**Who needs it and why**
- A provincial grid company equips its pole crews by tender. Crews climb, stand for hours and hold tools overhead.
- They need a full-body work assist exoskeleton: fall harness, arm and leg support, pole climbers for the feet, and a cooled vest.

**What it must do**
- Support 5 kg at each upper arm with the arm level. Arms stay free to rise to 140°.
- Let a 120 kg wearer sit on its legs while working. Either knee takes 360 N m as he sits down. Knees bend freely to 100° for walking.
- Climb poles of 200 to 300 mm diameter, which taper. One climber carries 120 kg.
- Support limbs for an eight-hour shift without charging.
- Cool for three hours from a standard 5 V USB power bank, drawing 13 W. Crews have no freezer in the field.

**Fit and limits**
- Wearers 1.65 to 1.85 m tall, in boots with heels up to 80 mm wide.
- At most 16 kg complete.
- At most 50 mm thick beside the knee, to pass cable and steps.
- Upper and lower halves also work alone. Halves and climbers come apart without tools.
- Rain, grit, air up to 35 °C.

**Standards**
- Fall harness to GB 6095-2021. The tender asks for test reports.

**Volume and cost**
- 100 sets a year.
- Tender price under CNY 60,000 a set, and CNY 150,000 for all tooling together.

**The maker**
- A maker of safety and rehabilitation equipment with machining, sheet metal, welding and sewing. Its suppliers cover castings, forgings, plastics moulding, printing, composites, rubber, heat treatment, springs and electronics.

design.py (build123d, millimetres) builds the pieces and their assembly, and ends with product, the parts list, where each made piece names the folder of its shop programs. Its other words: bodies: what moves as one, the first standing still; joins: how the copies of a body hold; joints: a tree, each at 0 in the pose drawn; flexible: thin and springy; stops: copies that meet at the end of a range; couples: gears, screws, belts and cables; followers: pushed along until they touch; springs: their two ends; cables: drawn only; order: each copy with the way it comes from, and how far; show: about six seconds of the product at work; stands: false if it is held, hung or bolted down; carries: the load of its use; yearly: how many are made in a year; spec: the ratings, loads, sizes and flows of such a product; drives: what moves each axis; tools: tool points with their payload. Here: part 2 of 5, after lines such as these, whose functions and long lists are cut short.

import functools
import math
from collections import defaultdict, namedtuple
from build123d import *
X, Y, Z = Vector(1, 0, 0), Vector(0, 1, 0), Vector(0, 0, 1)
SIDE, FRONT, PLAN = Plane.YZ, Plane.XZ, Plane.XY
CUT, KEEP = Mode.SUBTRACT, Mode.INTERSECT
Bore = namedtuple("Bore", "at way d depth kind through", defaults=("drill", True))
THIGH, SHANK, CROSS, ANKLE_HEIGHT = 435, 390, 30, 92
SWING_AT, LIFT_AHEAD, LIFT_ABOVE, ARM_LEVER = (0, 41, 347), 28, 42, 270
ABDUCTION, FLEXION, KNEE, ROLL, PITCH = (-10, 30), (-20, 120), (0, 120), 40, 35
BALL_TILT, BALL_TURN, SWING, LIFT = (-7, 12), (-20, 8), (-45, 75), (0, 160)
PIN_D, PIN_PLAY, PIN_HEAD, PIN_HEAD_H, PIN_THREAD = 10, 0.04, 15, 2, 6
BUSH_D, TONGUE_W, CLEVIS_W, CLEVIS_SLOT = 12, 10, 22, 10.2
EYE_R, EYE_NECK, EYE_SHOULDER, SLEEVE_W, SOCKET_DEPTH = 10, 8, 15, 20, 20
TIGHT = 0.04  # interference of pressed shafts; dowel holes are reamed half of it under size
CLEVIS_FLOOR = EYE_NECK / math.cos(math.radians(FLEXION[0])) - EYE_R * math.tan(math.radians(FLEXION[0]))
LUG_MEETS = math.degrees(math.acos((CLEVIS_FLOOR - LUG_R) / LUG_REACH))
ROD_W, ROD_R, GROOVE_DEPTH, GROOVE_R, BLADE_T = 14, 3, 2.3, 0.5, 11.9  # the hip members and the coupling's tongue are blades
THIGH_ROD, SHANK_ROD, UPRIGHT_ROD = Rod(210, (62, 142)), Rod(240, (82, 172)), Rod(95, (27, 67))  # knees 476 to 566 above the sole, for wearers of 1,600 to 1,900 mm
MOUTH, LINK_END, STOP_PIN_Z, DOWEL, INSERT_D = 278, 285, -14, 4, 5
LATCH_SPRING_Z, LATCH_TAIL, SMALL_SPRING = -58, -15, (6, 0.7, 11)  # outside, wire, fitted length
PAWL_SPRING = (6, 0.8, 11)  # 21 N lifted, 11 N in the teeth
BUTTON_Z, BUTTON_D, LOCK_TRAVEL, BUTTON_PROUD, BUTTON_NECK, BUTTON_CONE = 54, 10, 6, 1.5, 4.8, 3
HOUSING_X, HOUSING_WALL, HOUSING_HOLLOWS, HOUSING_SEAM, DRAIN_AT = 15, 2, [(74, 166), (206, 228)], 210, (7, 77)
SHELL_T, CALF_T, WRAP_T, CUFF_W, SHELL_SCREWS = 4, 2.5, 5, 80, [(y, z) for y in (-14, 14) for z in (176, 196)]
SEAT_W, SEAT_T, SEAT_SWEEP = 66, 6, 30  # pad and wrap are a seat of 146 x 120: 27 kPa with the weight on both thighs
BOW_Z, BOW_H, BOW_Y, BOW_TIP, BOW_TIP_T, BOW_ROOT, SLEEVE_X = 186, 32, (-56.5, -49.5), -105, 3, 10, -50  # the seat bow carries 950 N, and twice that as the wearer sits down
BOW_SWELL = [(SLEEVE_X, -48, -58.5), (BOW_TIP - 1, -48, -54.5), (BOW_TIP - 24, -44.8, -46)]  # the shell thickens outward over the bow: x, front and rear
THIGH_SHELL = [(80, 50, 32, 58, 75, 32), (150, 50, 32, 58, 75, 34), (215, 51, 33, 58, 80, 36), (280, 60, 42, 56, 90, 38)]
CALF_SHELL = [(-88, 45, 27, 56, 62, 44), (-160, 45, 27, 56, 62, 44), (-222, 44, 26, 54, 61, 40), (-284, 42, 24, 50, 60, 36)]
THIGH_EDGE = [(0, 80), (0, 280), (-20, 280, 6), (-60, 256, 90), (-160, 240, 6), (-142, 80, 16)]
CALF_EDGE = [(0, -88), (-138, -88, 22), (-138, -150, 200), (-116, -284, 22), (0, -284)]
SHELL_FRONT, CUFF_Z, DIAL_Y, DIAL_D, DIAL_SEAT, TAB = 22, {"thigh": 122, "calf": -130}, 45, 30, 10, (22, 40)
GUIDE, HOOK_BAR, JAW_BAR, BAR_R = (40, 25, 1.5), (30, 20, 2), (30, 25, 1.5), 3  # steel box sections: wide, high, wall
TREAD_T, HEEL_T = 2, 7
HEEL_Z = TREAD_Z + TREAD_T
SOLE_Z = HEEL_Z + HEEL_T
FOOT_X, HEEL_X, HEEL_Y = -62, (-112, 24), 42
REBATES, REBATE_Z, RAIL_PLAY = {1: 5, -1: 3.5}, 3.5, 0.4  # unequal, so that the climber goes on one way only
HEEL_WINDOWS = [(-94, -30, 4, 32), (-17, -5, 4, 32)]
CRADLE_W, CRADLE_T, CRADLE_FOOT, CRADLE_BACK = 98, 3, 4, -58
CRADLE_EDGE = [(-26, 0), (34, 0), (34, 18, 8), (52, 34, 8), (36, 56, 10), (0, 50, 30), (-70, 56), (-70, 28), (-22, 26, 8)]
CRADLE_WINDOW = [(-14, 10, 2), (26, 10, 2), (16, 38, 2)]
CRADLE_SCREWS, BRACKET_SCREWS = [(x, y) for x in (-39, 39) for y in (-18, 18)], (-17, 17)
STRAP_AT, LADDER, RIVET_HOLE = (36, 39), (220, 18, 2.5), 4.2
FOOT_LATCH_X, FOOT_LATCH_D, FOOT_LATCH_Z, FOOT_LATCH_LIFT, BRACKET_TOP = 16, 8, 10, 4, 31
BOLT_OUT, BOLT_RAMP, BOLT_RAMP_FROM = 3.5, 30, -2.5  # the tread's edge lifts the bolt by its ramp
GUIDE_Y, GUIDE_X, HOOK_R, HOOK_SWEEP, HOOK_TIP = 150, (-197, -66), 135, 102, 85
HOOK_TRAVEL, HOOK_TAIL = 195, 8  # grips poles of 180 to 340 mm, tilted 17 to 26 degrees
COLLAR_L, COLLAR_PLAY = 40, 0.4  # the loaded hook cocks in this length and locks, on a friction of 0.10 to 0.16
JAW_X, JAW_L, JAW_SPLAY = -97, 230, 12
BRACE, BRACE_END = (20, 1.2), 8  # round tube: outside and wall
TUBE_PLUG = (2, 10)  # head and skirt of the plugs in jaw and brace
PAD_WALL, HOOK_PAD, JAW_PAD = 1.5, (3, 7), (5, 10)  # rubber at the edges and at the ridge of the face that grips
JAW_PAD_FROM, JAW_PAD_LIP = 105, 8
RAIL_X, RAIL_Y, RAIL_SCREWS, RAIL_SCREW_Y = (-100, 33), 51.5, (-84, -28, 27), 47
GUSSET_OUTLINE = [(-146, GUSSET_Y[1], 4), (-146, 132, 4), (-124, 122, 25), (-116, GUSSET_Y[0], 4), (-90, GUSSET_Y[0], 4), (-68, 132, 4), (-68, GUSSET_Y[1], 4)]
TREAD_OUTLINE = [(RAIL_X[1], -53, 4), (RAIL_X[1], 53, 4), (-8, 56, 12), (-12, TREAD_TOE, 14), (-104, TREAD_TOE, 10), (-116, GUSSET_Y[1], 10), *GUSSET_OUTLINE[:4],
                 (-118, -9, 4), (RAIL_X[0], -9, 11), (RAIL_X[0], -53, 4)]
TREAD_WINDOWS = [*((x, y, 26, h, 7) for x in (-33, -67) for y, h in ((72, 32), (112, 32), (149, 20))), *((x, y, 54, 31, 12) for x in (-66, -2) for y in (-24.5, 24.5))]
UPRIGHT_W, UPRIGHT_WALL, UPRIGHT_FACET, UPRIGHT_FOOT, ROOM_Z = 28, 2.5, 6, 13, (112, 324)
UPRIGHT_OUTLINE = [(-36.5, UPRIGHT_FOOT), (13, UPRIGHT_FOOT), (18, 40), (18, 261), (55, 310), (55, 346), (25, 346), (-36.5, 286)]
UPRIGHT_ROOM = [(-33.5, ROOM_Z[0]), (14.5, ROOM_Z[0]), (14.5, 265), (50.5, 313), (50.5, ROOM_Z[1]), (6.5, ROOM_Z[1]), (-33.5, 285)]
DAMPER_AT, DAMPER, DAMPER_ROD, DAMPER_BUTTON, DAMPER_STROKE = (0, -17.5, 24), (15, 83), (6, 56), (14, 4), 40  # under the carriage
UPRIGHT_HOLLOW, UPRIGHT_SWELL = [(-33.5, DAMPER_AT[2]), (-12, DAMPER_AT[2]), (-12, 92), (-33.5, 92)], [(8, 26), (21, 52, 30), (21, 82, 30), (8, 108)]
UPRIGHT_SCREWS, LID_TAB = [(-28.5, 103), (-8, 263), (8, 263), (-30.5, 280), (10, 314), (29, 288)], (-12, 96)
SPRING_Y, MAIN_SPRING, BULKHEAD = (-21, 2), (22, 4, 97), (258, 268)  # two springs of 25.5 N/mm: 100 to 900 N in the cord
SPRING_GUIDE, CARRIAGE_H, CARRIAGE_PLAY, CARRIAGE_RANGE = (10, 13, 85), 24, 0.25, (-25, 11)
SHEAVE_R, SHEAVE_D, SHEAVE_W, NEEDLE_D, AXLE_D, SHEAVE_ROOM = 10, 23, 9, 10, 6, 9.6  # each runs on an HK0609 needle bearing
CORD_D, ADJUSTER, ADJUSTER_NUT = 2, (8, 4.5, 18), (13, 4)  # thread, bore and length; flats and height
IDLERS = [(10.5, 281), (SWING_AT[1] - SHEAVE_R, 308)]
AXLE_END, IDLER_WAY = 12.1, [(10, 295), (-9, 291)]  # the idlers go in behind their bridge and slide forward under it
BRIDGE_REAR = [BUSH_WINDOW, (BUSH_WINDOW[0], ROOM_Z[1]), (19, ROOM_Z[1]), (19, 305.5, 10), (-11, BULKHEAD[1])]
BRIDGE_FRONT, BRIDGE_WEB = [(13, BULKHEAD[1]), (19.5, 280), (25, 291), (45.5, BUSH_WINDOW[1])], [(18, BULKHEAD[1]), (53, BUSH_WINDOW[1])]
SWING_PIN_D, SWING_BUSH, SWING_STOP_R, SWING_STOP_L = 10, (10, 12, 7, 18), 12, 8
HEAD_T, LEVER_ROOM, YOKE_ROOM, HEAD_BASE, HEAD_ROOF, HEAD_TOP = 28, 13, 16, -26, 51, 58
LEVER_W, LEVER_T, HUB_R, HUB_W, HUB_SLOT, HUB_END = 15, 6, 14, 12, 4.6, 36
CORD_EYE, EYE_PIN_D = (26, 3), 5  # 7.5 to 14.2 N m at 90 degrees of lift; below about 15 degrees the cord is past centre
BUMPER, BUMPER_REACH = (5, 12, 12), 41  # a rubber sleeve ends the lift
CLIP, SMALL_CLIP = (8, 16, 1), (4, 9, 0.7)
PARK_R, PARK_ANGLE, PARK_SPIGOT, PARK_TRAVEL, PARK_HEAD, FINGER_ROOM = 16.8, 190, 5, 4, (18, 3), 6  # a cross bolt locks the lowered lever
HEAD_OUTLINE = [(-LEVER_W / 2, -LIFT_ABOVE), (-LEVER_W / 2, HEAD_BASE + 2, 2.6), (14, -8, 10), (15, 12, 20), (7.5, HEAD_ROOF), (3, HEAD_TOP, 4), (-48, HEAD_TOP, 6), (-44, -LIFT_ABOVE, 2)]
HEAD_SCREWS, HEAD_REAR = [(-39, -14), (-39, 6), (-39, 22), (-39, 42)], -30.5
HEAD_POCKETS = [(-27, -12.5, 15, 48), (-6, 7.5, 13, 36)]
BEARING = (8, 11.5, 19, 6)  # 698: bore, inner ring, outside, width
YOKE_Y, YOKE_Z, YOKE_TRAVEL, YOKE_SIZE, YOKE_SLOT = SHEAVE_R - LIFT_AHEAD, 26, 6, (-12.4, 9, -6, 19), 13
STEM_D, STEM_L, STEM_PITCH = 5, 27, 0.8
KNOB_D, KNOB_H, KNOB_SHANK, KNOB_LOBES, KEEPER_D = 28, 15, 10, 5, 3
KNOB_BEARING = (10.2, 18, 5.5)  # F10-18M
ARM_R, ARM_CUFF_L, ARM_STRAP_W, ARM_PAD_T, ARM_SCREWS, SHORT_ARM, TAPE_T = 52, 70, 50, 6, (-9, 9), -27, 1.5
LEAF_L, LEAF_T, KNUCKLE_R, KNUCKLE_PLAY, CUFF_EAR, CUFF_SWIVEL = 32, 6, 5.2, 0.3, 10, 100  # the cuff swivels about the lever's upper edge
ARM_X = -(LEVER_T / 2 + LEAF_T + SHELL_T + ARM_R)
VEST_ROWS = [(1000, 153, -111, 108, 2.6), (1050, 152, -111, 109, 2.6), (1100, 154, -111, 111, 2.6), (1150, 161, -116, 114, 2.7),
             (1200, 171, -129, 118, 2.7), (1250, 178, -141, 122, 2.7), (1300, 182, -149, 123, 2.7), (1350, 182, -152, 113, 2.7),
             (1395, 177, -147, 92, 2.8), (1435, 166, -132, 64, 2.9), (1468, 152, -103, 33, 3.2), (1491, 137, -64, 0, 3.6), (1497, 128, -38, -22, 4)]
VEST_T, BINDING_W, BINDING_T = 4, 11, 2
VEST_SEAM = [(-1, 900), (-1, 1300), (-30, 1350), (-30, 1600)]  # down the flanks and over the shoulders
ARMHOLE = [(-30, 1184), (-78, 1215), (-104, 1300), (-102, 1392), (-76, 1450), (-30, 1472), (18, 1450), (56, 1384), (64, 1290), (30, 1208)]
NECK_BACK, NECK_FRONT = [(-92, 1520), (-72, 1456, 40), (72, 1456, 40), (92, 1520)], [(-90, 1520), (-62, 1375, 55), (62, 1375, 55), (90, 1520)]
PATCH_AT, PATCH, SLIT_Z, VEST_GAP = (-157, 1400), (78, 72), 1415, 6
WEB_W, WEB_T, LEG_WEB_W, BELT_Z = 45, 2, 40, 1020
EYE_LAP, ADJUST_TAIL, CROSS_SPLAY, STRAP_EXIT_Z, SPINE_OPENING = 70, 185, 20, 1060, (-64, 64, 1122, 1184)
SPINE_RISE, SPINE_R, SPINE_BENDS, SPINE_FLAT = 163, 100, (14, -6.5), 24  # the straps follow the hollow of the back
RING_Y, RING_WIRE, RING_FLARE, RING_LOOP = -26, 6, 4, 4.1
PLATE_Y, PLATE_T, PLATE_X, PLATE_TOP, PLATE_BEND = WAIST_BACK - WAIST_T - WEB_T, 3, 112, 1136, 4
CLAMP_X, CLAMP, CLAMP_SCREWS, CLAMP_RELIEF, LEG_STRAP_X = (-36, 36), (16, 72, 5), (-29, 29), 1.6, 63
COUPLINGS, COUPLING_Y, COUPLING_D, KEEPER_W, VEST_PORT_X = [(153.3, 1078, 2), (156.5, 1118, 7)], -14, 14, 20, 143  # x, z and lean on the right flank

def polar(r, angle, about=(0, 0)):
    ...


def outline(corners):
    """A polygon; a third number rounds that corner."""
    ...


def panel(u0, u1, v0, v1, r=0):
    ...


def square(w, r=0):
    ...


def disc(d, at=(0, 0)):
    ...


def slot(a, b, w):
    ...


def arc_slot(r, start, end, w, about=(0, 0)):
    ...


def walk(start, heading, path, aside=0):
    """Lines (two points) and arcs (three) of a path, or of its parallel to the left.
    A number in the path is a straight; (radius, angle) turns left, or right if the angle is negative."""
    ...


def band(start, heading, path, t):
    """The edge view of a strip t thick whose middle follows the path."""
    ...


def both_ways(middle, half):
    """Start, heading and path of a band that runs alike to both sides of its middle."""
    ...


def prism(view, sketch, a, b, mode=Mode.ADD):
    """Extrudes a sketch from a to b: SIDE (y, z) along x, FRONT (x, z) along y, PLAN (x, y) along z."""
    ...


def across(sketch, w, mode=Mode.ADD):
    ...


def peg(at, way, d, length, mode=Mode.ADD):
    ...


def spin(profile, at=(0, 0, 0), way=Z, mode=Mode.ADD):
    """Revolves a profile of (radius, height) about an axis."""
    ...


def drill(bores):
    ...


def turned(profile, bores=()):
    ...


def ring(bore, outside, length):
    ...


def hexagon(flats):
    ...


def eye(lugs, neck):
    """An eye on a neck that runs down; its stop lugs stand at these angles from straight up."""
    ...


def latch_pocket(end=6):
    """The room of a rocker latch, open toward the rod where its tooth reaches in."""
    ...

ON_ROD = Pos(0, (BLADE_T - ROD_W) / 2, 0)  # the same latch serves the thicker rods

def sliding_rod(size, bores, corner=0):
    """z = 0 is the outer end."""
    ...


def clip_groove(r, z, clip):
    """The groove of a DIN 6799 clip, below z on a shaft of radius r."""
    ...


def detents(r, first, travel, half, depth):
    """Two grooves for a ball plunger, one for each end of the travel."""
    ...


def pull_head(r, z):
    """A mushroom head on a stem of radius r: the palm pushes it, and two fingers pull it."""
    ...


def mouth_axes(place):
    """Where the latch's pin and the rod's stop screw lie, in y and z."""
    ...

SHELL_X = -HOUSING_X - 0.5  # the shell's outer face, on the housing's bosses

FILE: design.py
def shell(rows, edge, cuff_z, way, t):
    def section(z, depth, corner, flat, r, sweep):
        path = [SHELL_FRONT + depth - t / 2 - corner, (corner, -90), flat, (r, -sweep)]
        return PLAN.offset(z) * band((SHELL_X - t / 2, SHELL_FRONT), -90, path, t)

    _, depth, corner, flat, _, _ = rows[1]
    slots_x = SHELL_X - corner - flat + 12
    with BuildPart() as cuff:
        loft([section(*row) for row in rows])
        prism(FRONT, outline([(x, z - way * 0.5 * math.copysign(1, abs(z) - 100), *r) for x, z, *r in edge]), -100, 100, KEEP)
        if way < 0:  # the raised bracket that stiffens the corner, and its finger
            start = polar(corner + 2.2, -14, (SHELL_X - t / 2 - corner, corner + t / 2 - depth))
            prism(PLAN, band(start, -104, [(corner + 2.2, -56)], 3.4), -108, -204)
            prism(PLAN, band(start, -104, [(corner + 2.2, -76), 10], 5.4), -164, -184)
        else:  # the seat bow slides into the wall, behind an unbroken inner face
            low, high, (rear, front) = BOW_Z - BOW_H / 2 - 0.3, BOW_Z + BOW_H / 2 + 0.3, BOW_Y
            loft([SIDE.offset(x) * outline([(inner, low - 22), (outer, low - 3, 20), (outer, high + 3, 20), (inner - 2, high + 30), (inner, high)]) for x, inner, outer in BOW_SWELL], ruled=True)
            prism(PLAN, outline([(BOW_TIP - 0.5, front + 0.3), (BOW_TIP - 0.5, front - BOW_TIP_T - 0.3), (SLEEVE_X + 1, rear - 0.4), (0, rear - 0.4), (0, -15),
                                 (SHELL_X - 0.3, -15), (SHELL_X - 0.3, front + 0.3, 28)]), low, high, CUT)
        # the wing for the lacing dial
        prism(SIDE, outline([(SHELL_FRONT - 1, cuff_z - 40), (DIAL_Y + 19, cuff_z - 20, 14), (DIAL_Y + 19, cuff_z + 38, 14), (SHELL_FRONT - 1, cuff_z + 40)]), SHELL_X - t + 0.1, SHELL_X + 0.3)
        peg((SHELL_X, DIAL_Y, cuff_z + 12), X, DIAL_D - 6, DIAL_SEAT - t)
        drill([Bore((SHELL_X - t + 0.1, DIAL_Y, cuff_z + 12), X, 3.4, DIAL_SEAT, "sink")])
        prism(FRONT, panel(slots_x - 19, slots_x + 19, cuff_z - 24, cuff_z + 24, 2), -depth - 5, 0.8 - depth, CUT)
        for x in (slots_x - 16, slots_x - 2, slots_x + 16):  # strap slots
            prism(FRONT, slot((x, cuff_z - 20), (x, cuff_z + 20), 4), -depth - 5, 10 - depth, CUT)
        for y, z in SHELL_SCREWS:
            peg((0, y, way * z), -X, 3.4, 25, CUT)
    return cuff.part


@functools.cache
def make_thigh_shell_right():
    return shell(THIGH_SHELL, THIGH_EDGE, CUFF_Z["thigh"], 1, SHELL_T)


@functools.cache
def make_calf_shell_right():
    return shell(CALF_SHELL, CALF_EDGE, CUFF_Z["calf"], -1, CALF_T)


def cuff_path(rows, wall, t):
    """The padded wrap lines the shell and goes on round the front of the leg, where the lace closes it."""
    _, depth, corner, flat, r, _ = rows[0]
    inset = (wall + t) / 2
    path = [SHELL_FRONT + depth - wall / 2 - corner, (corner - inset, -90), flat - 6, (r - 14, -160), 18, (r - 6, -74)]
    return (SHELL_X - wall - t / 2, SHELL_FRONT), -90, path


THIGH_WRAP_PATH, CALF_WRAP_PATH = cuff_path(THIGH_SHELL, SHELL_T, WRAP_T), cuff_path(CALF_SHELL, CALF_T, WRAP_T)
SEAT_LINE = cuff_path(THIGH_SHELL, SHELL_T, SEAT_T)
SEAT_PATH = (walk(*SEAT_LINE)[0][-1], -90, [SEAT_LINE[2][1], THIGH_SHELL[1][3], (THIGH_SHELL[1][4] - SEAT_T / 2, -SEAT_SWEEP)])


def flat_band(path, t, w):
    with BuildPart() as strap:
        prism(PLAN, band(*path, t), -w / 2, w / 2)
    return strap.part


def make_thigh_wrap():
    return flat_band(THIGH_WRAP_PATH, WRAP_T, CUFF_W)


def make_seat_pad():
    """Fabric-faced foam, which the thigh presses level with the padded wrap below it"""
    return flat_band(SEAT_PATH, SEAT_T, SEAT_W)


def make_calf_wrap():
    return flat_band(CALF_WRAP_PATH, WRAP_T, CUFF_W)


TAB_PATH = ((0, TAPE_T / 2), 0, [TAB[0], (1.5 * TAPE_T, 187), TAB[0]])


def make_wrap_tab():
    """A loop to pull the wrap round the leg."""
    return flat_band(TAB_PATH, TAPE_T, TAB[1])


# ======== Ankle and foot fixture
CROSS_BORES = [Bore((CLEVIS_W / 2, 0, 0), -X, PIN_D, CLEVIS_W, "ream"), Bore((0, CLEVIS_W / 2, CROSS), -Y, PIN_D, CLEVIS_W, "ream")]


def make_ankle_cross():
    """Roll above, pitch below."""
    with BuildPart() as cross:
        across(slot((0, 0), (0, 2 * CROSS), CLEVIS_W), CLEVIS_W)
        prism(FRONT, slot((0, -CROSS), (0, CROSS), CLEVIS_W), -CLEVIS_W, CLEVIS_W, KEEP)
        across(panel(-CLEVIS_W, CLEVIS_W, -CLEVIS_W, CLEVIS_FLOOR), CLEVIS_SLOT, CUT)
        prism(FRONT, panel(-CLEVIS_W, CLEVIS_W, CROSS - CLEVIS_FLOOR, 2 * CROSS), -CLEVIS_SLOT / 2, CLEVIS_SLOT / 2, CUT)
        drill(CROSS_BORES)
    return cross.part


BOLT_TOP = SOLE_Z + FOOT_LATCH_Z + 6
BRACKET_BORES = [Bore((-TONGUE_W / 2, 0, 0), X, BUSH_D, TONGUE_W, "ream"), *(Bore((2, y, SOLE_Z), Z, 5, 11, "tap", False) for y in BRACKET_SCREWS),
                 Bore((FOOT_LATCH_X, 0, SOLE_Z), Z, FOOT_LATCH_D + 0.1, BOLT_TOP + SMALL_SPRING[2] - SOLE_Z, "flat", False)]


def make_ankle_bracket():
    with BuildPart() as bracket:
        across(eye([LUG_MEETS + PITCH, -LUG_MEETS - PITCH], 20), TONGUE_W)
        across(outline([(-EYE_NECK, -14), (-24, SOLE_Z + 20, 10), (-24, SOLE_Z), (24, SOLE_Z), (24, SOLE_Z + 20, 10), (EYE_NECK, -14)]), TONGUE_W)
        foot = [(24, SOLE_Z), (24, SOLE_Z + 16), (9, SOLE_Z + 16, 3.1), (9, SOLE_Z + 22)]
        prism(SIDE, outline(foot + [(-y, *rest) for y, *rest in foot[::-1]]), 0, 9)
        prism(SIDE, outline([(-9, SOLE_Z), (9, SOLE_Z), (9, SOLE_Z + BRACKET_TOP, 4), (-9, SOLE_Z + BRACKET_TOP, 4)]), 0, HEEL_X[1])  # holds the latch bolt
        low = SOLE_Z + FOOT_LATCH_Z
        prism(SIDE, slot((0, low + 0.2), (0, low + FOOT_LATCH_LIFT - 0.2), 7.4), FOOT_LATCH_X, HEEL_X[1], CUT)
        drill(BRACKET_BORES)
    return bracket.part


BOLT_R, BOLT_TIP = FOOT_LATCH_D / 2 - 0.05, HEEL_Z - BOLT_OUT
LATCH_BOLT = [(0, BOLT_TIP), (BOLT_R - 0.3, BOLT_TIP), (BOLT_R, BOLT_TIP + 0.3), (BOLT_R, BOLT_TOP - 0.3), (BOLT_R - 0.3, BOLT_TOP), (0, BOLT_TOP)]
LATCH_BOLT_BORES = [Bore((FOOT_LATCH_D / 2, 0, SOLE_Z + FOOT_LATCH_Z), -X, 3, FOOT_LATCH_D, "tap")]


def make_latch_bolt():
    foot = (BOLT_RAMP_FROM, BOLT_TIP)
    with BuildPart() as bolt:
        spin(LATCH_BOLT)
        prism(FRONT, outline([foot, polar(10, 0, foot), polar(10, BOLT_RAMP, foot)]), -FOOT_LATCH_D, FOOT_LATCH_D, CUT)
        drill(LATCH_BOLT_BORES)
    return bolt.part


def make_climber_key():
    """The grip that lifts the latch bolt; z = 0 slides on the bracket, y is up."""
    with BuildPart() as key:
        prism(PLAN, panel(-23, 23, -9, 17, 3), -8, 7)
        fillet(key.edges().group_by(Axis.Z)[-1], 2)
        prism(PLAN, panel(-9.3, 9.3, -20, 20), -8, 0.2, CUT)
        peg((0, 0, 1), -Z, 7, 1 + HEEL_X[1] - FOOT_LATCH_X - FOOT_LATCH_D / 2 + 0.05)
        peg((0, 0, 7), -Z, 3.4, 20, CUT)
        peg((0, 0, 7), -Z, 6.2, 2, CUT)
    return key.part


HEEL_BORES = [*(Bore((2, y, HEEL_Z), Z, 5.5, HEEL_T, "sink") for y in BRACKET_SCREWS), Bore((FOOT_LATCH_X, 0, SOLE_Z), -Z, FOOT_LATCH_D + 0.1, HEEL_T),
              *(Bore((FOOT_X + x, y, SOLE_Z), -Z, 4, HEEL_T, "tap") for x, y in CRADLE_SCREWS)]


def make_heel_plate():
    with BuildPart() as plate:
        prism(PLAN, panel(*HEEL_X, -HEEL_Y, HEEL_Y, 3), HEEL_Z, SOLE_Z)
        for s, rebate in REBATES.items():  # the rebates slide under the climber's rails
            prism(SIDE, panel(s * (HEEL_Y - rebate), s * 2 * HEEL_Y, HEEL_Z + REBATE_Z, 0), *HEEL_X, CUT)
            for x0, x1, y0, y1 in HEEL_WINDOWS:
                prism(PLAN, panel(x0, x1, s * y0, s * y1, 5.5), HEEL_Z, SOLE_Z, CUT)
        drill(HEEL_BORES)
    return plate.part


def make_heel_cradle():
    """Two wings and the band behind the heel; z = 0 is the sole."""
    half = (CRADLE_W - CRADLE_T) / 2
    with BuildPart() as cradle:
        prism(PLAN, band(*both_ways((0, CRADLE_BACK), [half - 36, (36, 90), 80]), CRADLE_T), 0, 60)
        across(outline(CRADLE_EDGE), 2 * CRADLE_W, KEEP)
        across(outline(CRADLE_WINDOW), 2 * CRADLE_W, CUT)
        for s in (-1, 1):
            prism(PLAN, outline([(s * half, -25), (s * 32, -25, 5), (s * 32, 25, 5), (s * half, 25)]), 0, CRADLE_FOOT)
        drill([Bore((x, y, CRADLE_FOOT), -Z, 4.5, CRADLE_FOOT, "sink") for x, y in CRADLE_SCREWS])
        across(disc(RIVET_HOLE, STRAP_AT), 2 * CRADLE_W, CUT)
    return cradle.part


# ======== Climber
def box_section(size):
    w, h, wall = size
    with BuildSketch(mode=Mode.PRIVATE) as sketch:
        RectangleRounded(w, h, BAR_R)
        RectangleRounded(w - 2 * wall, h - 2 * wall, BAR_R - wall, mode=CUT)
    return sketch.sketch


def swept(section, start, heading, path):
    """A section, its x to the left, swept along a path in plan."""
    with BuildPart(mode=Mode.PRIVATE) as bar:
        with BuildLine() as line:
            for run in walk(start, heading, path):
                Line(*run) if len(run) == 2 else ThreePointArc(*run)
        sweep(Plane((*start, 0), x_dir=(*polar(1, heading + 90), 0), z_dir=(*polar(1, heading), 0)) * section, line.wire())
    return bar.part


def grip_section(size, back, pad):
    """Rubber round a bar, from its back to a roof-shaped face toward +x, which lies flat on the pole when the climber tilts."""
    w, h = size[0] / 2, size[1] / 2 + PAD_WALL
    return outline([(back, -h, 1), (w + pad[0], -h, 2), (w + pad[1], 0, 8), (w + pad[0], h, 2), (back, h, 1)])


def solid_section(size):
    return panel(-size[0] / 2, size[0] / 2, -size[1] / 2, size[1] / 2, BAR_R)


COLLAR_X, HOOK_STOP_X = GUIDE_X[0] - COLLAR_L, GUIDE_X[0] + HOOK_TRAVEL + DOWEL / 2
HOOK_END, HOOK_BEND = HOOK_STOP_X + HOOK_TAIL, [(HOOK_R, HOOK_SWEEP), HOOK_TIP]
HOOK_PATH, HOOK_PAD_PATH = ((HOOK_END, GUIDE_Y), 180, [HOOK_END - COLLAR_X, *HOOK_BEND]), ((COLLAR_X, GUIDE_Y), 180, HOOK_BEND)
HOOK_BORES = [Bore((HOOK_STOP_X, GUIDE_Y + HOOK_BAR[0] / 2, 0), -Y, DOWEL, HOOK_BAR[0])]  # for the stop pin, in the unloaded tail
JAW_ROOT, SPLAY = GUIDE_Y - GUIDE[0] / 2, math.tan(math.radians(JAW_SPLAY))
JAW_FRAME = Pos(JAW_X, JAW_ROOT) * Rot(0, 0, -90 - JAW_SPLAY)  # x runs along the jaw, and the pole lies toward -y
BRACE_X = (JAW_X - JAW_ROOT * SPLAY + JAW_BAR[0] / 2 / math.cos(math.radians(JAW_SPLAY)), BRACE_END)


def make_climber_hook():
    """With 120 kg on one climber the grip bends it with up to 660 N m: 490 MPa, and twice that in a hard step."""
    with BuildPart() as hook:
        add(swept(box_section(HOOK_BAR), *HOOK_PATH))
        drill(HOOK_BORES)
    return hook.part


def mitred_bar(section, start, end, slope):
    w = JAW_BAR[0]
    with BuildPart() as bar:
        prism(SIDE, section, start - w, end)
        prism(PLAN, outline([(start - slope * w, -w), (end, -w), (end, w), (start + slope * w, w)]), -w, w, KEEP)
    return bar.part


def make_climber_jaw():
    return mitred_bar(box_section(JAW_BAR), 0, JAW_L, -SPLAY)


def make_heel_brace():
    return mitred_bar(disc(BRACE[0]) - disc(BRACE[0] - 2 * BRACE[1]), *BRACE_X, SPLAY)


def make_hook_guide():
    """Wider than the hook, whose tail runs clear inside it."""
    with BuildPart() as guide:
        prism(SIDE, box_section(GUIDE), *GUIDE_X)
    return guide.part


def make_guide_collar():
    """The hook's only bearing. With the foot lifted the hook slides, and a nudge against the pole closes it to suit the taper;
    under weight it cocks and locks"""
    with BuildPart() as collar:
        prism(SIDE, solid_section(GUIDE), COLLAR_X, GUIDE_X[0])
        with BuildSketch(SIDE.offset(COLLAR_X)):
            RectangleRounded(HOOK_BAR[0] + COLLAR_PLAY, HOOK_BAR[1] + COLLAR_PLAY, BAR_R + COLLAR_PLAY / 2)
        extrude(amount=COLLAR_L, mode=CUT)
    return collar.part


def make_jaw_gusset():
    """Under the corner of jaw and guide, as the tread's wing is over it"""
    with BuildPart() as gusset:
        prism(PLAN, outline(GUSSET_OUTLINE), -TREAD_T / 2, TREAD_T / 2)
    return gusset.part


def make_tread_plate():
    with BuildPart() as tread:
        with BuildSketch():
            add(outline(TREAD_OUTLINE))
            for x, y, w, h, r in TREAD_WINDOWS:
                with Locations((x, y)):
                    RectangleRounded(w, h, r, mode=CUT)
            with Locations((FOOT_LATCH_X, 0)):
                Circle(FOOT_LATCH_D / 2 + 0.4, mode=CUT)
            with Locations(*((x, s * RAIL_SCREW_Y) for x in RAIL_SCREWS for s in REBATES)):
                Circle(2.2, mode=CUT)
        extrude(amount=TREAD_T / 2, both=True)
    return tread.part


def climber_rail(s):
    """Its lip reaches over the heel plate's rebate. Its hooked end stops the plate on the side that is downhill on the pole."""
    (start, end), stop, wall, lip = RAIL_X, HEEL_X[1], HEEL_Y + RAIL_PLAY, HEEL_Y + RAIL_PLAY - REBATES[s]
    plan = [(start, RAIL_Y, 2), (start, wall + 2, 1), (start + 10, lip, 4), (stop - 18, lip, 2), (stop - 10, wall, 4), (stop, wall, 3.1), (stop, HEEL_Y - 10, 1), (end, HEEL_Y - 10, 3), (end, RAIL_Y, 4)]
    under = [(start - 1, wall + 2), (start + 10, wall, 4), (stop - 8, wall), (stop - 8, 0), (start - 1, 0)]
    with BuildPart() as rail:
        prism(PLAN, outline([(x, s * y, *r) for x, y, *r in plan]), HEEL_Z, SOLE_Z)
        prism(PLAN, outline([(x, s * y, *r) for x, y, *r in under]), HEEL_Z, HEEL_Z + REBATE_Z + RAIL_PLAY, CUT)
        drill([Bore((x, s * RAIL_SCREW_Y, HEEL_Z), Z, 4, HEEL_T, "tap") for x in RAIL_SCREWS])
    return rail.part


def make_wide_rail():
    return climber_rail(1)


def make_narrow_rail():
    return climber_rail(-1)


def make_hook_pad():
    """A closed sleeve, vulcanised onto the hook."""
    with BuildPart() as pad:
        add(swept(grip_section(HOOK_BAR, -HOOK_BAR[0] / 2 - PAD_WALL, HOOK_PAD) - solid_section(HOOK_BAR), *HOOK_PAD_PATH))
    return pad.part


def make_jaw_pad():
    """Vulcanised onto the jaw's face and edges: 1.4 kN of shear is 0.3 MPa in the bond."""
    half = JAW_BAR[0] / 2
    with BuildPart() as pad:
        prism(SIDE, Rot(0, 0, 180) * grip_section(JAW_BAR, half - JAW_PAD_LIP, JAW_PAD) - solid_section(JAW_BAR), JAW_PAD_FROM, JAW_L)
        for x in range(JAW_PAD_FROM + 25, JAW_L, 25):  # grooves shed water and grit
            prism(PLAN, slot((x, -half - JAW_PAD[0] - 1), (x, -2 * half), 2), -JAW_BAR[1], JAW_BAR[1], CUT)
    return pad.part


def make_hook_shoe():
    """The pointed plug in the hook's tip, which leads it round the pole; x runs along the bar, which ends at x = 0."""
    w, h, inset = HOOK_BAR[0] / 2, HOOK_BAR[1] / 2, HOOK_BAR[2] + 0.2
    with BuildPart() as shoe:
        prism(PLAN, outline([(0, -w), (16, -w, 1.5), (3, w, 2), (0, w)]), -h, h)
        prism(SIDE, panel(inset - w, w - inset, inset - h, h - inset, 1.2), -15, 0)
        prism(SIDE, panel(inset + 2 - w, w - inset - 2, inset + 2 - h, h - inset - 2, 1), -15, 0, CUT)
    return shoe.part


def tube_plug(outside, bore):
    """A stock plug, whose soft ribs the tube folds back; z runs out of the tube, which ends at z = 0."""
    skirt, rib = (ring - offset(bore, -1) for ring in (offset(bore, -0.2), offset(bore, 0.25)))
    with BuildPart() as plug:
        prism(PLAN, outside, 0, TUBE_PLUG[0])
        fillet(plug.edges().group_by(Axis.Z)[-1], 1)
        prism(PLAN, skirt, -TUBE_PLUG[1], 0)
        for z in (-4, -8):
            prism(PLAN, rib, z, z + 0.8)
    return plug.part


def make_brace_plug():
    return tube_plug(disc(BRACE[0]), disc(BRACE[0] - 2 * BRACE[1]))


def make_jaw_plug():
    return tube_plug(solid_section(JAW_BAR), solid_section(JAW_BAR) - box_section(JAW_BAR))


# ======== Arm support
LID_X, ROOM_X = UPRIGHT_FACET - UPRIGHT_W / 2, UPRIGHT_W / 2 - UPRIGHT_WALL
ROOM_FACET, LID_GAP = 3.5, 0.3
CARRIAGE_Y, CARRIAGE_TOP = sum(SPRING_Y) / 2, BULKHEAD[0] - MAIN_SPRING[2]
CARRIAGE_AXLE, DEAD_END = CARRIAGE_TOP - 12.2, (CARRIAGE_Y - SHEAVE_R, BULKHEAD[1] - 3)
SWING_STOP_AT = 270 + sum(SWING) / 2
UPRIGHT_ROD_FRAME = Pos(0, 0, UPRIGHT_FOOT) * Rot(180, 0, 0)
UPRIGHT_MOUTH = UPRIGHT_ROD_FRAME * Pos(0, 0, -UPRIGHT_ROD.out[0]) * ON_ROD
UPRIGHT_BORES = [Bore((0, SWING_AT[1], SWING_AT[2] - 1), -Z, SWING_BUSH[1], SWING_AT[2] - 1 - ROOM_Z[1], "ream"),
                 Bore((HOUSING_X, *mouth_axes(UPRIGHT_MOUTH)[0]), -X, DOWEL, 2 * HOUSING_X), Bore((HOUSING_X, *mouth_axes(UPRIGHT_MOUTH)[1]), -X, INSERT_D, HOUSING_X - 5)]


def make_upright_rod():
    """Sets the shoulder's height; it is pushed right in"""
    return sliding_rod(UPRIGHT_ROD, [Bore((0, 0, 0), -Z, 8, 19, "tap", False)])


def faceted(corners, w, facet):
    with BuildPart(mode=Mode.PRIVATE) as bar:
        across(outline(corners), w)
        chamfer([e for e in bar.edges() if abs(e.center().X) > w / 2 - 0.01 and abs(e.tangent_at().Z) > 0.1], facet)
    return bar.part


def idler_bridge(play=0):
    """Runs under the lid from the springs' bulkhead to the roof and holds the idlers' axles, so that the body alone bears the cord's pull"""
    with BuildSketch(mode=Mode.PRIVATE) as bridge:
        add(outline(BRIDGE_REAR + BRIDGE_FRONT))
        if play:
            offset(amount=play, kind=Kind.INTERSECTION)
    return bridge.sketch

@functools.cache
def upright_whole():
    """Body and lid as one: the skin, with the seats of springs and sheaves."""
    skin = faceted(UPRIGHT_OUTLINE, UPRIGHT_W, UPRIGHT_FACET)
    with BuildPart(mode=Mode.PRIVATE) as upright:
        add(skin)
        across(outline(UPRIGHT_SWELL), UPRIGHT_W - 4)  # the cheeks of the height latch
        peg(UPRIGHT_BORES[-1].at, -X, 10, 3)
        with BuildPart(mode=CUT):
            add(faceted(UPRIGHT_ROOM, 2 * ROOM_X, ROOM_FACET))
            add(faceted(UPRIGHT_HOLLOW, 2 * ROOM_X, ROOM_FACET))
            peg((0, -29, 0), Z, 6, DAMPER_AT[2])  # drain
            across(panel(-40, 20, *BULKHEAD), UPRIGHT_W, CUT)
            prism(SIDE, idler_bridge(), -UPRIGHT_W, -SHEAVE_ROOM / 2, CUT)
            prism(SIDE, outline(BRIDGE_REAR + BRIDGE_WEB), LID_X + 0.05, -SHEAVE_ROOM / 2, CUT)  # a web ties the bridge to the front wall
            prism(SIDE, idler_bridge(), ROOM_X - ROOM_FACET, UPRIGHT_W, CUT)  # a rib faces it, with bosses for the axles' other ends
            for at in IDLERS:
                peg((SHEAVE_ROOM / 2, *at), X, 14, ROOM_X, CUT)
            for s in (-1, 1):  # ribs guide the springs and stop the carriage
                rib = [(s * 12, CARRIAGE_Y - 4), (s * 6, CARRIAGE_Y - 1), (s * 6, CARRIAGE_Y + 1), (s * 12, CARRIAGE_Y + 4)]
                prism(PLAN, outline(rib), CARRIAGE_TOP + CARRIAGE_RANGE[1], BULKHEAD[0], CUT)
            for at in UPRIGHT_SCREWS:
                across(disc(8, at), UPRIGHT_W, CUT)
        for y, d in ((DEAD_END[0], ADJUSTER[0] + 0.5), (CARRIAGE_Y + SHEAVE_R, 6)):
            prism(PLAN, disc(d, (0, y)), BULKHEAD[0], IDLERS[0][1], CUT)
        prism(PLAN, Pos(0, DEAD_END[0]) * hexagon(ADJUSTER_NUT[0] + 0.3), DEAD_END[1], BULKHEAD[1], CUT)
        for at in IDLERS:
            across(disc(AXLE_D + 0.1, at), 2 * AXLE_END, CUT)
        peg(DAMPER_AT, Z, DAMPER[0] + 0.3, ROOM_Z[0] - DAMPER_AT[2], CUT)
        prism(SIDE, panel(DAMPER_AT[1] - 4, DAMPER_AT[1] + 4, UPRIGHT_HOLLOW[-1][1], ROOM_Z[0]), LID_X + 0.05, 0, CUT)
        prism(PLAN, square(ROD_W + 0.6, ROD_R), 0, UPRIGHT_FOOT + UPRIGHT_ROD.length + 0.5, CUT)
        add(UPRIGHT_MOUTH * latch_pocket(), mode=CUT)
        stop = SWING_STOP_AT - SWING[1] + 1
        prism(PLAN, arc_slot(SWING_STOP_R, stop, 540 - stop, DOWEL + 0.42, SWING_AT[:2]), SWING_AT[2] - SWING_STOP_L - 1, SWING_AT[2], CUT)
        drill(UPRIGHT_BORES)
    return upright.part


def lid_share(gap):
    """What belongs to the lid: one side wall with its bosses and ribs."""
    with BuildPart(mode=Mode.PRIVATE) as share:
        prism(SIDE, panel(-60, 80, ROOM_Z[0] + 0.8 - gap, ROOM_Z[1] - 0.8 + gap), -UPRIGHT_W, LID_X + 0.05)
        prism(SIDE, panel(-60, LID_TAB[0] + gap, LID_TAB[1] - gap, ROOM_Z[0] + 1), -UPRIGHT_W, LID_X + 0.05)
        prism(SIDE, panel(CARRIAGE_Y - 5, CARRIAGE_Y + 5, ROOM_Z[0] + 3, BULKHEAD[0] - 0.4 + gap), -UPRIGHT_W, 0)
        prism(SIDE, idler_bridge(LID_GAP - gap), gap - LID_GAP - AXLE_END, 0, CUT)  # it clears the bridge and keeps the axles in
    return share.part


@functools.cache
def make_upright_right():
    with BuildPart() as body:
        add(upright_whole())
        add(lid_share(LID_GAP), mode=CUT)
        for at in UPRIGHT_SCREWS:
            peg((LID_X, *at), X, 2.3, 12, CUT)
    return body.part


@functools.cache
def make_upright_lid_right():
    with BuildPart() as lid:
        add(upright_whole())
        add(lid_share(0), mode=KEEP)
        for at in UPRIGHT_SCREWS:
            peg((-UPRIGHT_W / 2, *at), X, 3.3, 8, CUT)
            peg((-UPRIGHT_W / 2, *at), X, 6, 2, CUT)
    return lid.part


CARRIAGE_BORES = [Bore((ROOM_X - CARRIAGE_PLAY, CARRIAGE_Y, CARRIAGE_AXLE), -X, AXLE_D - TIGHT / 2, 2 * (ROOM_X - CARRIAGE_PLAY), "ream")]


def make_spring_carriage():
    """The moving block of the 2:1 tackle"""
    x, rear, front, c = ROOM_X - CARRIAGE_PLAY, UPRIGHT_ROOM[0][0] + CARRIAGE_PLAY, UPRIGHT_ROOM[2][0] - CARRIAGE_PLAY, ROOM_FACET
    half = [(x - c, rear), (x, rear + c), (x, front - c), (x - c, front)]
    with BuildPart() as carriage:
        prism(PLAN, outline(half + [(-u, v) for u, v in half[::-1]]), CARRIAGE_TOP - CARRIAGE_H, CARRIAGE_TOP)
        prism(PLAN, Pos(0, CARRIAGE_Y) * panel(-SHEAVE_ROOM / 2, SHEAVE_ROOM / 2, -14, 14, 3.1), 0, CARRIAGE_TOP, CUT)
        for s in (-1, 1):
            across(panel(CARRIAGE_Y + s * 9, CARRIAGE_Y + s * 20, CARRIAGE_TOP - CARRIAGE_H + 2.5, CARRIAGE_TOP - 5, 4.2), UPRIGHT_W, CUT)
        drill(CARRIAGE_BORES)
    return carriage.part


SHEAVE_HALF = [(0, SHEAVE_W / 2), (SHEAVE_D / 2, SHEAVE_W / 2), (SHEAVE_D / 2, CORD_D + 0.2), (SHEAVE_R - CORD_D / 2, CORD_D + 0.2)]
SHEAVE = [(r, -z) for r, z in SHEAVE_HALF] + SHEAVE_HALF[::-1]  # the cord's two parts lie side by side in the groove
SHEAVE_BORES = [Bore((0, 0, -SHEAVE_W / 2), Z, NEEDLE_D - TIGHT / 2, SHEAVE_W, "ream")]


def make_sheave():
    return turned(SHEAVE, [bore._replace(kind="drill") for bore in SHEAVE_BORES])


def swing_pin_profile():
    """z = 0 is the underside of the head, into which it is pressed. The cord runs through it."""
    r, tight, clip, top = (SWING_PIN_D - PIN_PLAY) / 2, (SWING_PIN_D + TIGHT) / 2, ROOM_Z[1] - 1.15 - SWING_AT[2], LIFT_ABOVE + HEAD_BASE
    return [(0, clip - 3), (r - 0.5, clip - 3), (r, clip - 2.5), *clip_groove(r, clip, CLIP), (r, 0), (tight, 0.5), (tight, top - 0.5), (tight - 0.5, top), (0, top)]


SWING_PIN = swing_pin_profile()
SWING_PIN_BORES = [Bore((0, 0, SWING_PIN[0][1]), Z, 5, SWING_PIN[-1][1] - SWING_PIN[0][1])]


def make_swing_pin():
    return turned(SWING_PIN, SWING_PIN_BORES)


SWING_STOP = polar(SWING_STOP_R, SWING_STOP_AT, (0, -LIFT_AHEAD))
BUMPER_AT, PARK_AT = polar((LEVER_W + BUMPER[1]) / 2, LIFT[1], polar(BUMPER_REACH, LIFT[1] - 90)), polar(PARK_R, PARK_ANGLE)
CHEEK_T, PARK_DETENT = (HEAD_T - LEVER_ROOM) / 2, (HEAD_T + LEVER_ROOM) / 4
KNOB_KEEPER = (YOKE_Y - 5.3, (HEAD_ROOF + HEAD_TOP) / 2)
HEAD_BORES = [Bore((0, -LIFT_AHEAD, -LIFT_ABOVE), Z, SWING_PIN_D, LIFT_ABOVE + HEAD_BASE, "ream"), Bore((*SWING_STOP, -LIFT_ABOVE), Z, DOWEL - TIGHT / 2, SWING_STOP_L, "ream", False),
              Bore((HEAD_T / 2, *KNOB_KEEPER), -X, KEEPER_D, HEAD_T), Bore((0, YOKE_Y, HEAD_TOP), -Z, KNOB_SHANK, HEAD_TOP - HEAD_ROOF, "ream"),
              *(Bore((LEVER_ROOM / 2, *at), -X, 3, 9, "tap", False) for at in HEAD_SCREWS),
              Bore((-LEVER_ROOM / 2, *PARK_AT), -X, PARK_SPIGOT, CHEEK_T, "ream"), Bore((-LEVER_ROOM / 2, *BUMPER_AT), -X, BUMPER[0] + 0.1, 3.6, "flat", False)]
HEAD_CORES = [*(Bore((LEVER_ROOM / 2, -38, z), -X, d, 18, "flat", False) for z, d in ((-4, 11), (14, 9), (32, 11))),  # lightening, under the cheek and from below
              *(Bore((s * 7, -15.5, -LIFT_ABOVE), Z, 9, 12, "flat", False) for s in (-1, 1))]
CHEEK_BORES = [*(Bore((HEAD_T / 2, *at), -X, 3.4, CHEEK_T, "sink") for at in HEAD_SCREWS),
               Bore((HEAD_T / 2, *PARK_AT), -X, BUTTON_D, CHEEK_T, "ream"), Bore((LEVER_ROOM / 2, *BUMPER_AT), X, BUMPER[0] + 0.1, 3.6, "flat", False),
               Bore((PARK_DETENT, PARK_AT[0], HEAD_BASE), Z, 4, PARK_AT[1] - HEAD_BASE - 4, "tap")]


def head_seats():
    """The yoke's track and the bearing seats, alike in head and cheek"""
    _, front, low, _ = YOKE_SIZE
    across(panel(HEAD_REAR, YOKE_Y + front + 0.1, YOKE_Z - YOKE_TRAVEL + low, HEAD_ROOF, 2.7), YOKE_ROOM + 0.4, CUT)
    across(panel(-LIFT_AHEAD - 8, -LIFT_AHEAD + 6, HEAD_BASE, HEAD_BASE + 6, 2.7), LEVER_ROOM, CUT)  # run-out of the swing pin's bore
    for pocket in HEAD_POCKETS:
        across(panel(*pocket, 5.2), HEAD_T - 5, CUT)
    across(disc(BEARING[2]), LEVER_ROOM + 2 * BEARING[3], CUT)
    across(disc(BEARING[2] - 4), LEVER_ROOM + 2 * BEARING[3] + 0.6, CUT)


@functools.cache
def make_shoulder_head_right():
    with BuildPart() as head:
        across(outline(HEAD_OUTLINE), HEAD_T)
        prism(SIDE, panel(-60, 30, HEAD_BASE, HEAD_ROOF), LEVER_ROOM / 2, HEAD_T, CUT)
        across(panel(HEAD_REAR, 30, HEAD_BASE, HEAD_ROOF, 2.7), LEVER_ROOM, CUT)
        head_seats()
        drill(HEAD_BORES + HEAD_CORES)
    return head.part


@functools.cache
def make_head_cheek_right():
    with BuildPart() as cheek:
        prism(SIDE, outline(HEAD_OUTLINE), LEVER_ROOM / 2, HEAD_T / 2)
        across(panel(-60, 30, HEAD_BASE + 0.05, HEAD_ROOF - 0.05), HEAD_T, KEEP)
        head_seats()
        drill(CHEEK_BORES)
    return cheek.part


YOKE_BORES = [Bore((YOKE_ROOM / 2, 0, 0), -X, AXLE_D - TIGHT / 2, YOKE_ROOM, "ream"), Bore((0, 0, YOKE_SIZE[3]), -Z, STEM_D, 8, "tap")]


def make_sheave_yoke():
    """Raising it lengthens the cord's lever arm and presses the springs further"""
    with BuildPart() as yoke:
        across(panel(*YOKE_SIZE, 3), YOKE_ROOM)
        prism(FRONT, panel(-SHEAVE_ROOM / 2, SHEAVE_ROOM / 2, -20, YOKE_SLOT, 2.2), -20, 20, CUT)
        drill(YOKE_BORES)
    return yoke.part


def knob_profile():
    r, rim, end, keeper = (KNOB_SHANK - 2 * PIN_PLAY) / 2, KNOB_D / 2, HEAD_ROOF - HEAD_TOP + 0.2, KNOB_KEEPER[1] - HEAD_TOP
    return [(0, end), (r - 0.4, end), (r, end + 0.4), (r, keeper - 1.6), (3.7, keeper - 1.6), (3.7, keeper + 1.6), (r, keeper + 1.6), (r, KNOB_BEARING[2]),
            (rim - 0.5, KNOB_BEARING[2]), (rim, KNOB_BEARING[2] + 0.5), (rim, KNOB_H - 2), (rim - 2, KNOB_H), (0, KNOB_H)]


KNOB = knob_profile()
KNOB_BORES = [Bore((0, 0, KNOB[0][1]), Z, STEM_D, KNOB_H - KNOB[0][1], "tap")]


def make_torque_knob():
    """On its ball bearing it takes 0.5 N m with the arm level; its thread locks itself."""
    with BuildPart() as knob:
        spin(KNOB)
        with PolarLocations(KNOB_D / 2 + 1.5, KNOB_LOBES):
            Cylinder(5.5, 2 * KNOB_H, mode=CUT)
        drill(KNOB_BORES)
    return knob.part


def park_profile():
    """The hub turns past its spigot; pushed in, its body fills the hub's scallop."""
    r, spigot, end = (BUTTON_D - PIN_PLAY) / 2, (PARK_SPIGOT - PIN_PLAY) / 2, -HEAD_T / 2 - 2.5
    shoulder, collar = HUB_W / 2 + 0.3, HEAD_T / 2 + PARK_TRAVEL
    return [(0, end), (spigot - 0.3, end), (spigot, end + 0.3), *clip_groove(spigot, -HEAD_T / 2, SMALL_CLIP), (spigot, shoulder), (r - 0.5, shoulder), (r, shoulder + 0.5),
            *detents(r, PARK_DETENT, PARK_TRAVEL, 1.1, 0.6), (r, collar), (6, collar), *pull_head(6, collar + FINGER_ROOM)]


def make_park_bolt():
    return turned(park_profile())


def journal_profile():
    """z = 0 lies on the lever's cheek: the pressed end is below, the collar and the bearing's seat above."""
    tight, r, cheek, collar = (BEARING[0] + TIGHT) / 2, BEARING[0] / 2 + 0.003, (HUB_W - HUB_SLOT) / 2 - 0.1, (LEVER_ROOM - HUB_W) / 2
    end = collar + BEARING[3]
    return [(0, -cheek), (tight - 0.3, -cheek), (tight, 0.3 - cheek), (tight, 0), (5.25, 0), (5.25, collar), (r, collar), (r, end - 0.5), (r - 0.5, end), (0, end)]


def make_lift_journal():
    return turned(journal_profile())


LEVER_BORES = [Bore((HUB_W / 2, 0, 0), -X, BEARING[0], HUB_W, "ream"), Bore((HUB_W / 2, *CORD_EYE), -X, EYE_PIN_D - TIGHT / 2, HUB_W, "ream"),
               *(Bore((LEVER_T / 2, ARM_LEVER + y, 0), -X, 4.5, LEVER_T) for y in (SHORT_ARM, *ARM_SCREWS))]


def make_arm_lever():
    """The hub is forked, with a journal in each cheek, so that the cord can cross the axis"""
    h, end = LEVER_W / 2, ARM_LEVER + 17
    flank = [(HUB_W / 2, -HUB_R - 1), (HUB_W / 2, HUB_END + 4, 10), (LEVER_T / 2, HUB_END + 22, 10), (LEVER_T / 2, end + 1)]
    with BuildPart() as lever:
        with BuildSketch(SIDE):
            Circle(HUB_R)
            add(outline([(0, 0), polar(HUB_R, -58), (18, -h, 12), (end, -h, 3), (end, h, 3), (36, h, 20), (14, 9.6, 12), polar(HUB_R, 68)]))
            add(disc(BUTTON_D + 0.4, polar(PARK_R, PARK_ANGLE + 90 - LIFT[0])), mode=CUT)
        extrude(amount=HUB_W / 2, both=True)
        prism(PLAN, outline(flank + [(-x, *rest) for x, *rest in flank[::-1]]), -HUB_R - 1, HUB_R + 1, KEEP)
        prism(PLAN, slot((0, -2 * HUB_R), (0, HUB_END - HUB_SLOT / 2), HUB_SLOT), -HUB_R - 1, HUB_R + 1, CUT)
        drill(LEVER_BORES)
    return lever.part


def round_arm(r, start, sweep):
    return polar(r, start), start + 90, [(r, sweep)]


ARM_PAD_FROM, ARM_PAD_W, RIB_STEPS, RIB_GAP, RIB_DEPTH = 150, ARM_CUFF_L + 6, range(20, 240, 20), 3, 20
ARM_PAD_PATH = round_arm(ARM_R - ARM_PAD_T / 2, ARM_PAD_FROM, RIB_STEPS.stop)
ARM_STRAP_PATH = round_arm(ARM_R + SHELL_T + WEB_T / 2, 20, 302)
HOOK_TAPE_PATH = round_arm(ARM_R + SHELL_T - TAPE_T / 2, 196, 126)


KNUCKLE = (-ARM_X - LEVER_T / 2, LEVER_W / 2 + KNUCKLE_PLAY + KNUCKLE_R)
LEAF_BORES = [Bore((KNUCKLE[0], LEAF_L / 2, KNUCKLE[1]), -Y, DOWEL, LEAF_L), *(Bore((KNUCKLE[0], y, 0), -X, 4, LEAF_T, "tap") for y in ARM_SCREWS)]


def make_cuff_leaf():
    """Screwed to the lever's end, it is the cuff's hinge"""
    x, z = KNUCKLE
    with BuildPart() as leaf:
        with BuildSketch(FRONT):
            add(disc(2 * KNUCKLE_R, KNUCKLE))
            add(outline([(x, -LEVER_W / 2), (x, z - KNUCKLE_R), (x + KNUCKLE_R, z - KNUCKLE_R, 2), (x + KNUCKLE_R, z), (x - KNUCKLE_R, z),
                         (x - LEAF_T, z - 2 * KNUCKLE_R), (x - LEAF_T, -LEVER_W / 2, 1)]))
        extrude(amount=LEAF_L / 2, both=True)
        drill(LEAF_BORES)
    return leaf.part


def make_arm_cuff():
    """The trough under the upper arm, about the arm's axis; it is open at the top, so that a thicker arm lies in it too.
    The raised arm presses it onto the leaf. As the arm comes down in front of the lever it swivels over, and stays clear of the chest."""
    (x, z), ear, room = KNUCKLE, LEAF_L / 2 + CUFF_EAR, KNUCKLE_R + KNUCKLE_PLAY
    heel = polar(room, CUFF_SWIVEL - 90, KNUCKLE)  # the ears' flats land on the lever at the end of the swivel
    with BuildPart() as cuff:
        prism(FRONT, band(*round_arm(ARM_R + SHELL_T / 2, 190, 198), SHELL_T), -ARM_CUFF_L / 2, ARM_CUFF_L / 2)
        prism(FRONT, band(*round_arm(ARM_R + SHELL_T, 195, 128), 2 * TAPE_T), -ARM_STRAP_W / 2 - 0.5, ARM_STRAP_W / 2 + 0.5, CUT)
        across(panel(-ARM_CUFF_L / 2, ARM_CUFF_L / 2, -2 * ARM_R, 24, 10), 4 * ARM_R, KEEP)
        loft([SIDE.offset(at) * panel(-l, l, -h, 16, 5) for at, l, h in ((ARM_R - 8, 33, 30), (x - KNUCKLE_PLAY, ear + 1, 19))])
        prism(FRONT, outline([(x - LEAF_T, z - KNUCKLE_R), (*polar(KNUCKLE_R + 1, CUFF_SWIVEL + 180, heel), KNUCKLE_R), (*polar(KNUCKLE_R, CUFF_SWIVEL, heel), 1), (x - LEAF_T - SHELL_T, z + KNUCKLE_R)]), -ear, ear)
        peg((0, -ARM_CUFF_L, 0), Y, 2 * ARM_R, 2 * ARM_CUFF_L, CUT)
        prism(FRONT, panel(x - LEAF_T, 2 * x, -LEVER_W / 2 - 1.5, ARM_R), -LEAF_L / 2 - KNUCKLE_PLAY, LEAF_L / 2 + KNUCKLE_PLAY, CUT)
        prism(SIDE, slot((-22, -15), (22, -15), 2.5), x - 3, x, CUT)
        peg((x, -ARM_CUFF_L / 2, z), Y, DOWEL + KNUCKLE_PLAY, ARM_CUFF_L, CUT)
    return cuff.part


def make_arm_pad():
    with BuildPart() as pad:
        add(flat_band(ARM_PAD_PATH, ARM_PAD_T, ARM_PAD_W))
        for step in RIB_STEPS:
            gap = outline([(0, 0), *(polar(2 * ARM_R, ARM_PAD_FROM + step + s * RIB_GAP / 2) for s in (-1, 1))])
            for s in (-1, 1):
                prism(PLAN, gap, s * (ARM_PAD_W / 2 - RIB_DEPTH), s * ARM_PAD_W, CUT)
    return pad.part


def make_arm_strap():
    """Loop-faced; it closes anywhere on the hook tape, round arms of 290 to 360 mm."""
    return flat_band(ARM_STRAP_PATH, WEB_T, ARM_STRAP_W)


def coil(outside, wire, length):
    return ring(outside - 2 * wire, outside, length)


def make_lift_spring():
    return coil(*MAIN_SPRING)


def make_spring_guide():
    """Stands in the spring and keeps it from bowing against the walls"""
    return ring(*SPRING_GUIDE)


def make_lift_bumper():
    return ring(*BUMPER)


def make_pawl_spring():
    return coil(*PAWL_SPRING)


def make_latch_spring():
    return coil(*SMALL_SPRING)


# ======== Vest and harness
def torso(inset):
    """The solid inside the vest's outer face, or so much further in."""
    sections = []
    for k, (z, half, rear, front, n) in enumerate(VEST_ROWS):
        below, above = VEST_ROWS[max(k - 1, 0)], VEST_ROWS[min(k + 1, len(VEST_ROWS) - 1)]
        slope = math.atan2((below[3] - below[2] - above[3] + above[2]) / 2, above[0] - below[0])
        deep, level = (front - rear) / 2 - inset * math.cos(slope), z - inset * (math.sin(slope) if k else 1)
        full = [[math.copysign(abs(v) ** (2 / n), v) for v in polar(1, a)] for a in range(5, 360, 10)]
        points = [((half - inset) * u, (front + rear) / 2 + deep * v, level) for u, v in full]
        sections.append(Wire([Edge.make_spline(points, periodic=True, parameters=list(range(len(points) + 1)))]))
    return Solid.make_loft(sections)


@functools.cache
def vest_skin():
    with BuildSketch(mode=Mode.PRIVATE) as armhole:
        with BuildLine():
            Spline(*ARMHOLE, periodic=True)
        make_face()
    rim = armhole.sketch.edge()
    with BuildSketch(mode=Mode.PRIVATE) as bound:
        with BuildLine():
            Spline(*(rim @ (k / 24) + (rim % (k / 24)).cross(Z) * BINDING_W for k in range(24)), periodic=True)
        make_face()
    with BuildPart(mode=Mode.PRIVATE) as vest:
        add(torso(-BINDING_T))  # the binding round the armholes and the neck
        with BuildPart(mode=KEEP):
            across(bound.sketch, 500)
            prism(FRONT, outline([(x + math.copysign(BINDING_W - 2, x), z - BINDING_W, *r) for x, z, *r in NECK_BACK]), -250, VEST_SEAM[-1][0] - 2)
        add(torso(0))
        add(torso(VEST_T), mode=CUT)
        across(armhole.sketch, 500, CUT)
    return vest.part


def beyond_seam(way, x0=-250, x1=250):
    with BuildPart(mode=Mode.PRIVATE) as half:
        prism(SIDE, outline([*VEST_SEAM, (way * 250, VEST_SEAM[-1][1]), (way * 250, VEST_SEAM[0][1])]), x0, x1)
    return half.part


@functools.cache
def make_vest_back():
    (y, z), (w, h) = PATCH_AT, PATCH
    with BuildPart() as back:
        add(vest_skin())
        add(beyond_seam(1), mode=CUT)
        prism(FRONT, outline(NECK_BACK), -250, 0, CUT)
        with BuildPart():  # the patch behind the fall ring
            prism(FRONT, panel(-w / 2, w / 2, z - h / 2, z + h / 2, 16), y, -120)
            add(torso(VEST_T / 2), mode=CUT)
        prism(FRONT, slot((-WEB_W / 2, SLIT_Z - 1), (WEB_W / 2, SLIT_Z - 1), 6), -250, 0, CUT)
        prism(FRONT, panel(*SPINE_OPENING, 3), -250, 0, CUT)
        for _, level, _ in COUPLINGS:
            prism(FRONT, disc(14, (VEST_PORT_X, level)), -250, 0, CUT)
    return back.part


@functools.cache
def make_vest_front_right():
    with BuildPart() as front:
        add(vest_skin())
        add(beyond_seam(1, VEST_GAP / 2), mode=KEEP)
        prism(FRONT, outline(NECK_FRONT), -100, 250, CUT)  # neckline
    return front.part


def webbing_runs(start, along, normal, moves, w):
    """Sections of a strap, run by run. A move is a straight, or a bend: radius, angle toward the normal, slant of its line."""
    at, t = Vector(start), Vector(along).normalized()
    side = Vector(normal).cross(t).normalized()
    n, runs = t.cross(side), []
    last = (at, side * w / 2, n)
    for move in moves:
        if not isinstance(move, tuple):
            at = at + t * move
            continue
        r, angle, slant = move
        c, s, hand = math.cos(math.radians(slant)), math.sin(math.radians(slant)), math.copysign(1, angle)
        line, centre = side * c + t * s, at + n * r * hand
        axis, drift = Axis((0, 0, 0), -line), line * (r * math.radians(abs(angle)) * s / c)
        bend = [(centre + (at - centre).rotate(axis, angle * k / 6) + drift * k / 6, line * w / 2 / c, n.rotate(axis, angle * k / 6)) for k in range(7)]
        runs += [[last, bend[0]], bend]
        last = bend[-1]
        at, n, t, side = last[0], last[2], t.rotate(axis, angle), side.rotate(axis, angle)
    return [*runs, [last, (at, side * w / 2, n)]]


def webbing(route, w):
    def section(at, half, normal):
        return Wire.make_polygon([at + half * i + normal * j * WEB_T / 2 for i, j in ((-1, -1), (1, -1), (1, 1), (-1, 1))])

    runs = webbing_runs(*route, w)
    faces = [face for run in runs for face in Solid.make_loft([section(*station) for station in run]).faces()]
    with BuildPart() as strap:
        add(Solid(Shell([face for face in faces if all((face.center() - run[0][0]).length > 0.1 for run in runs[1:])])))
    return strap.part


BUCKLE_BAR_X, BUCKLE_WIRE, BUCKLE_LOOP = 38, 4, 3.1
SEWN_EYE = [(BUCKLE_LOOP, 183, 0), EYE_LAP]


SHOULDER_RUNS = {1: [120, (150, 25, 19), 15, (118, 29, 10), 12, (90, 30, 23), 11, (41, 57, -2), 10, (266, 13, -21), 13, (244, 38, 4), 210, (630, -5, -44), 45],
                 -1: [88, (29, -15, -3), 5, (30, 14, 3), 11, (156, 25, 13), 17, (116, 30, 10), 7, (93, 29, 24), 11, (40, 57, -1), 10, (267, 13, -22), 11, (241, 37, 3), 233, (580, -6, -43), 25]}
LEG_RUNS = {1: [19, (12, 94, 23), 43, (26, -69, 30), 25, (13, 140, -30), 22, (154, 26, -16), 97, (18, -54, -36), 29, (91, -39, 3), 64],
            -1: [30, (12, 95, -23), 18, (41, -31, -12), 31, (22, 44, -50), 16, (36, 95, -31), 112, (35, -57, 4), 25, (26, -63, -47), 107]}


def handed(s, moves):
    return [(*move[:2], s * move[2]) if isinstance(move, tuple) else move for move in moves]


def leg_route(s):
    """The lower end of a shoulder strap: out over the belt on the other side, to go round that thigh. It hangs unbuckled."""
    start = (-s * LEG_STRAP_X, PLATE_Y + (1.5 - s) * WEB_T, STRAP_EXIT_Z)
    return start, -Z.rotate(Axis.Y, s * CROSS_SPLAY), Y, handed(s, [(10, -30, CROSS_SPLAY), 19, (8, -60, CROSS_SPLAY), *LEG_RUNS[s], *SEWN_EYE])


def shoulder_route(s):
    """One unbroken length from the leg buckle, across the back, over the shoulder and down to the adjuster.
    The two cross on the spine, one behind the back strap and one before it"""
    leg, aslant = leg_route(s), 1 / math.cos(math.radians(CROSS_SPLAY))
    (loop, *_), (end, _, normal) = webbing_runs(*leg, LEG_WEB_W)[-1]
    hollow, blade = ((SPINE_R - s * math.copysign(WEB_T, angle), -angle, CROSS_SPLAY) for angle in SPINE_BENDS)
    back = [(BELT_Z - WEB_W / 2 + SPINE_RISE - STRAP_EXIT_Z) * aslant, hollow, SPINE_FLAT * aslant, blade]
    return end, loop - end, normal, leg[-1][::-1] + handed(s, [*back, *SHOULDER_RUNS[s], (BUCKLE_LOOP, 200, 0), 8, (10, -20, 0), ADJUST_TAIL])


BACK_STRAP_PATH = ((PLATE_Y + 1.5 * WEB_T, BELT_Z - WEB_W / 2), 90, [SPINE_RISE, (SPINE_R, SPINE_BENDS[0]), SPINE_FLAT, (SPINE_R, SPINE_BENDS[1]), 116,
                                                                      (200, -21), (6, 103.5), 14, (5.2, 80), 50, (RING_LOOP, 187), 49.5, (3, -87), 14])
BACK_RING = polar(RING_LOOP, -10, walk(*BACK_STRAP_PATH)[-4][0])
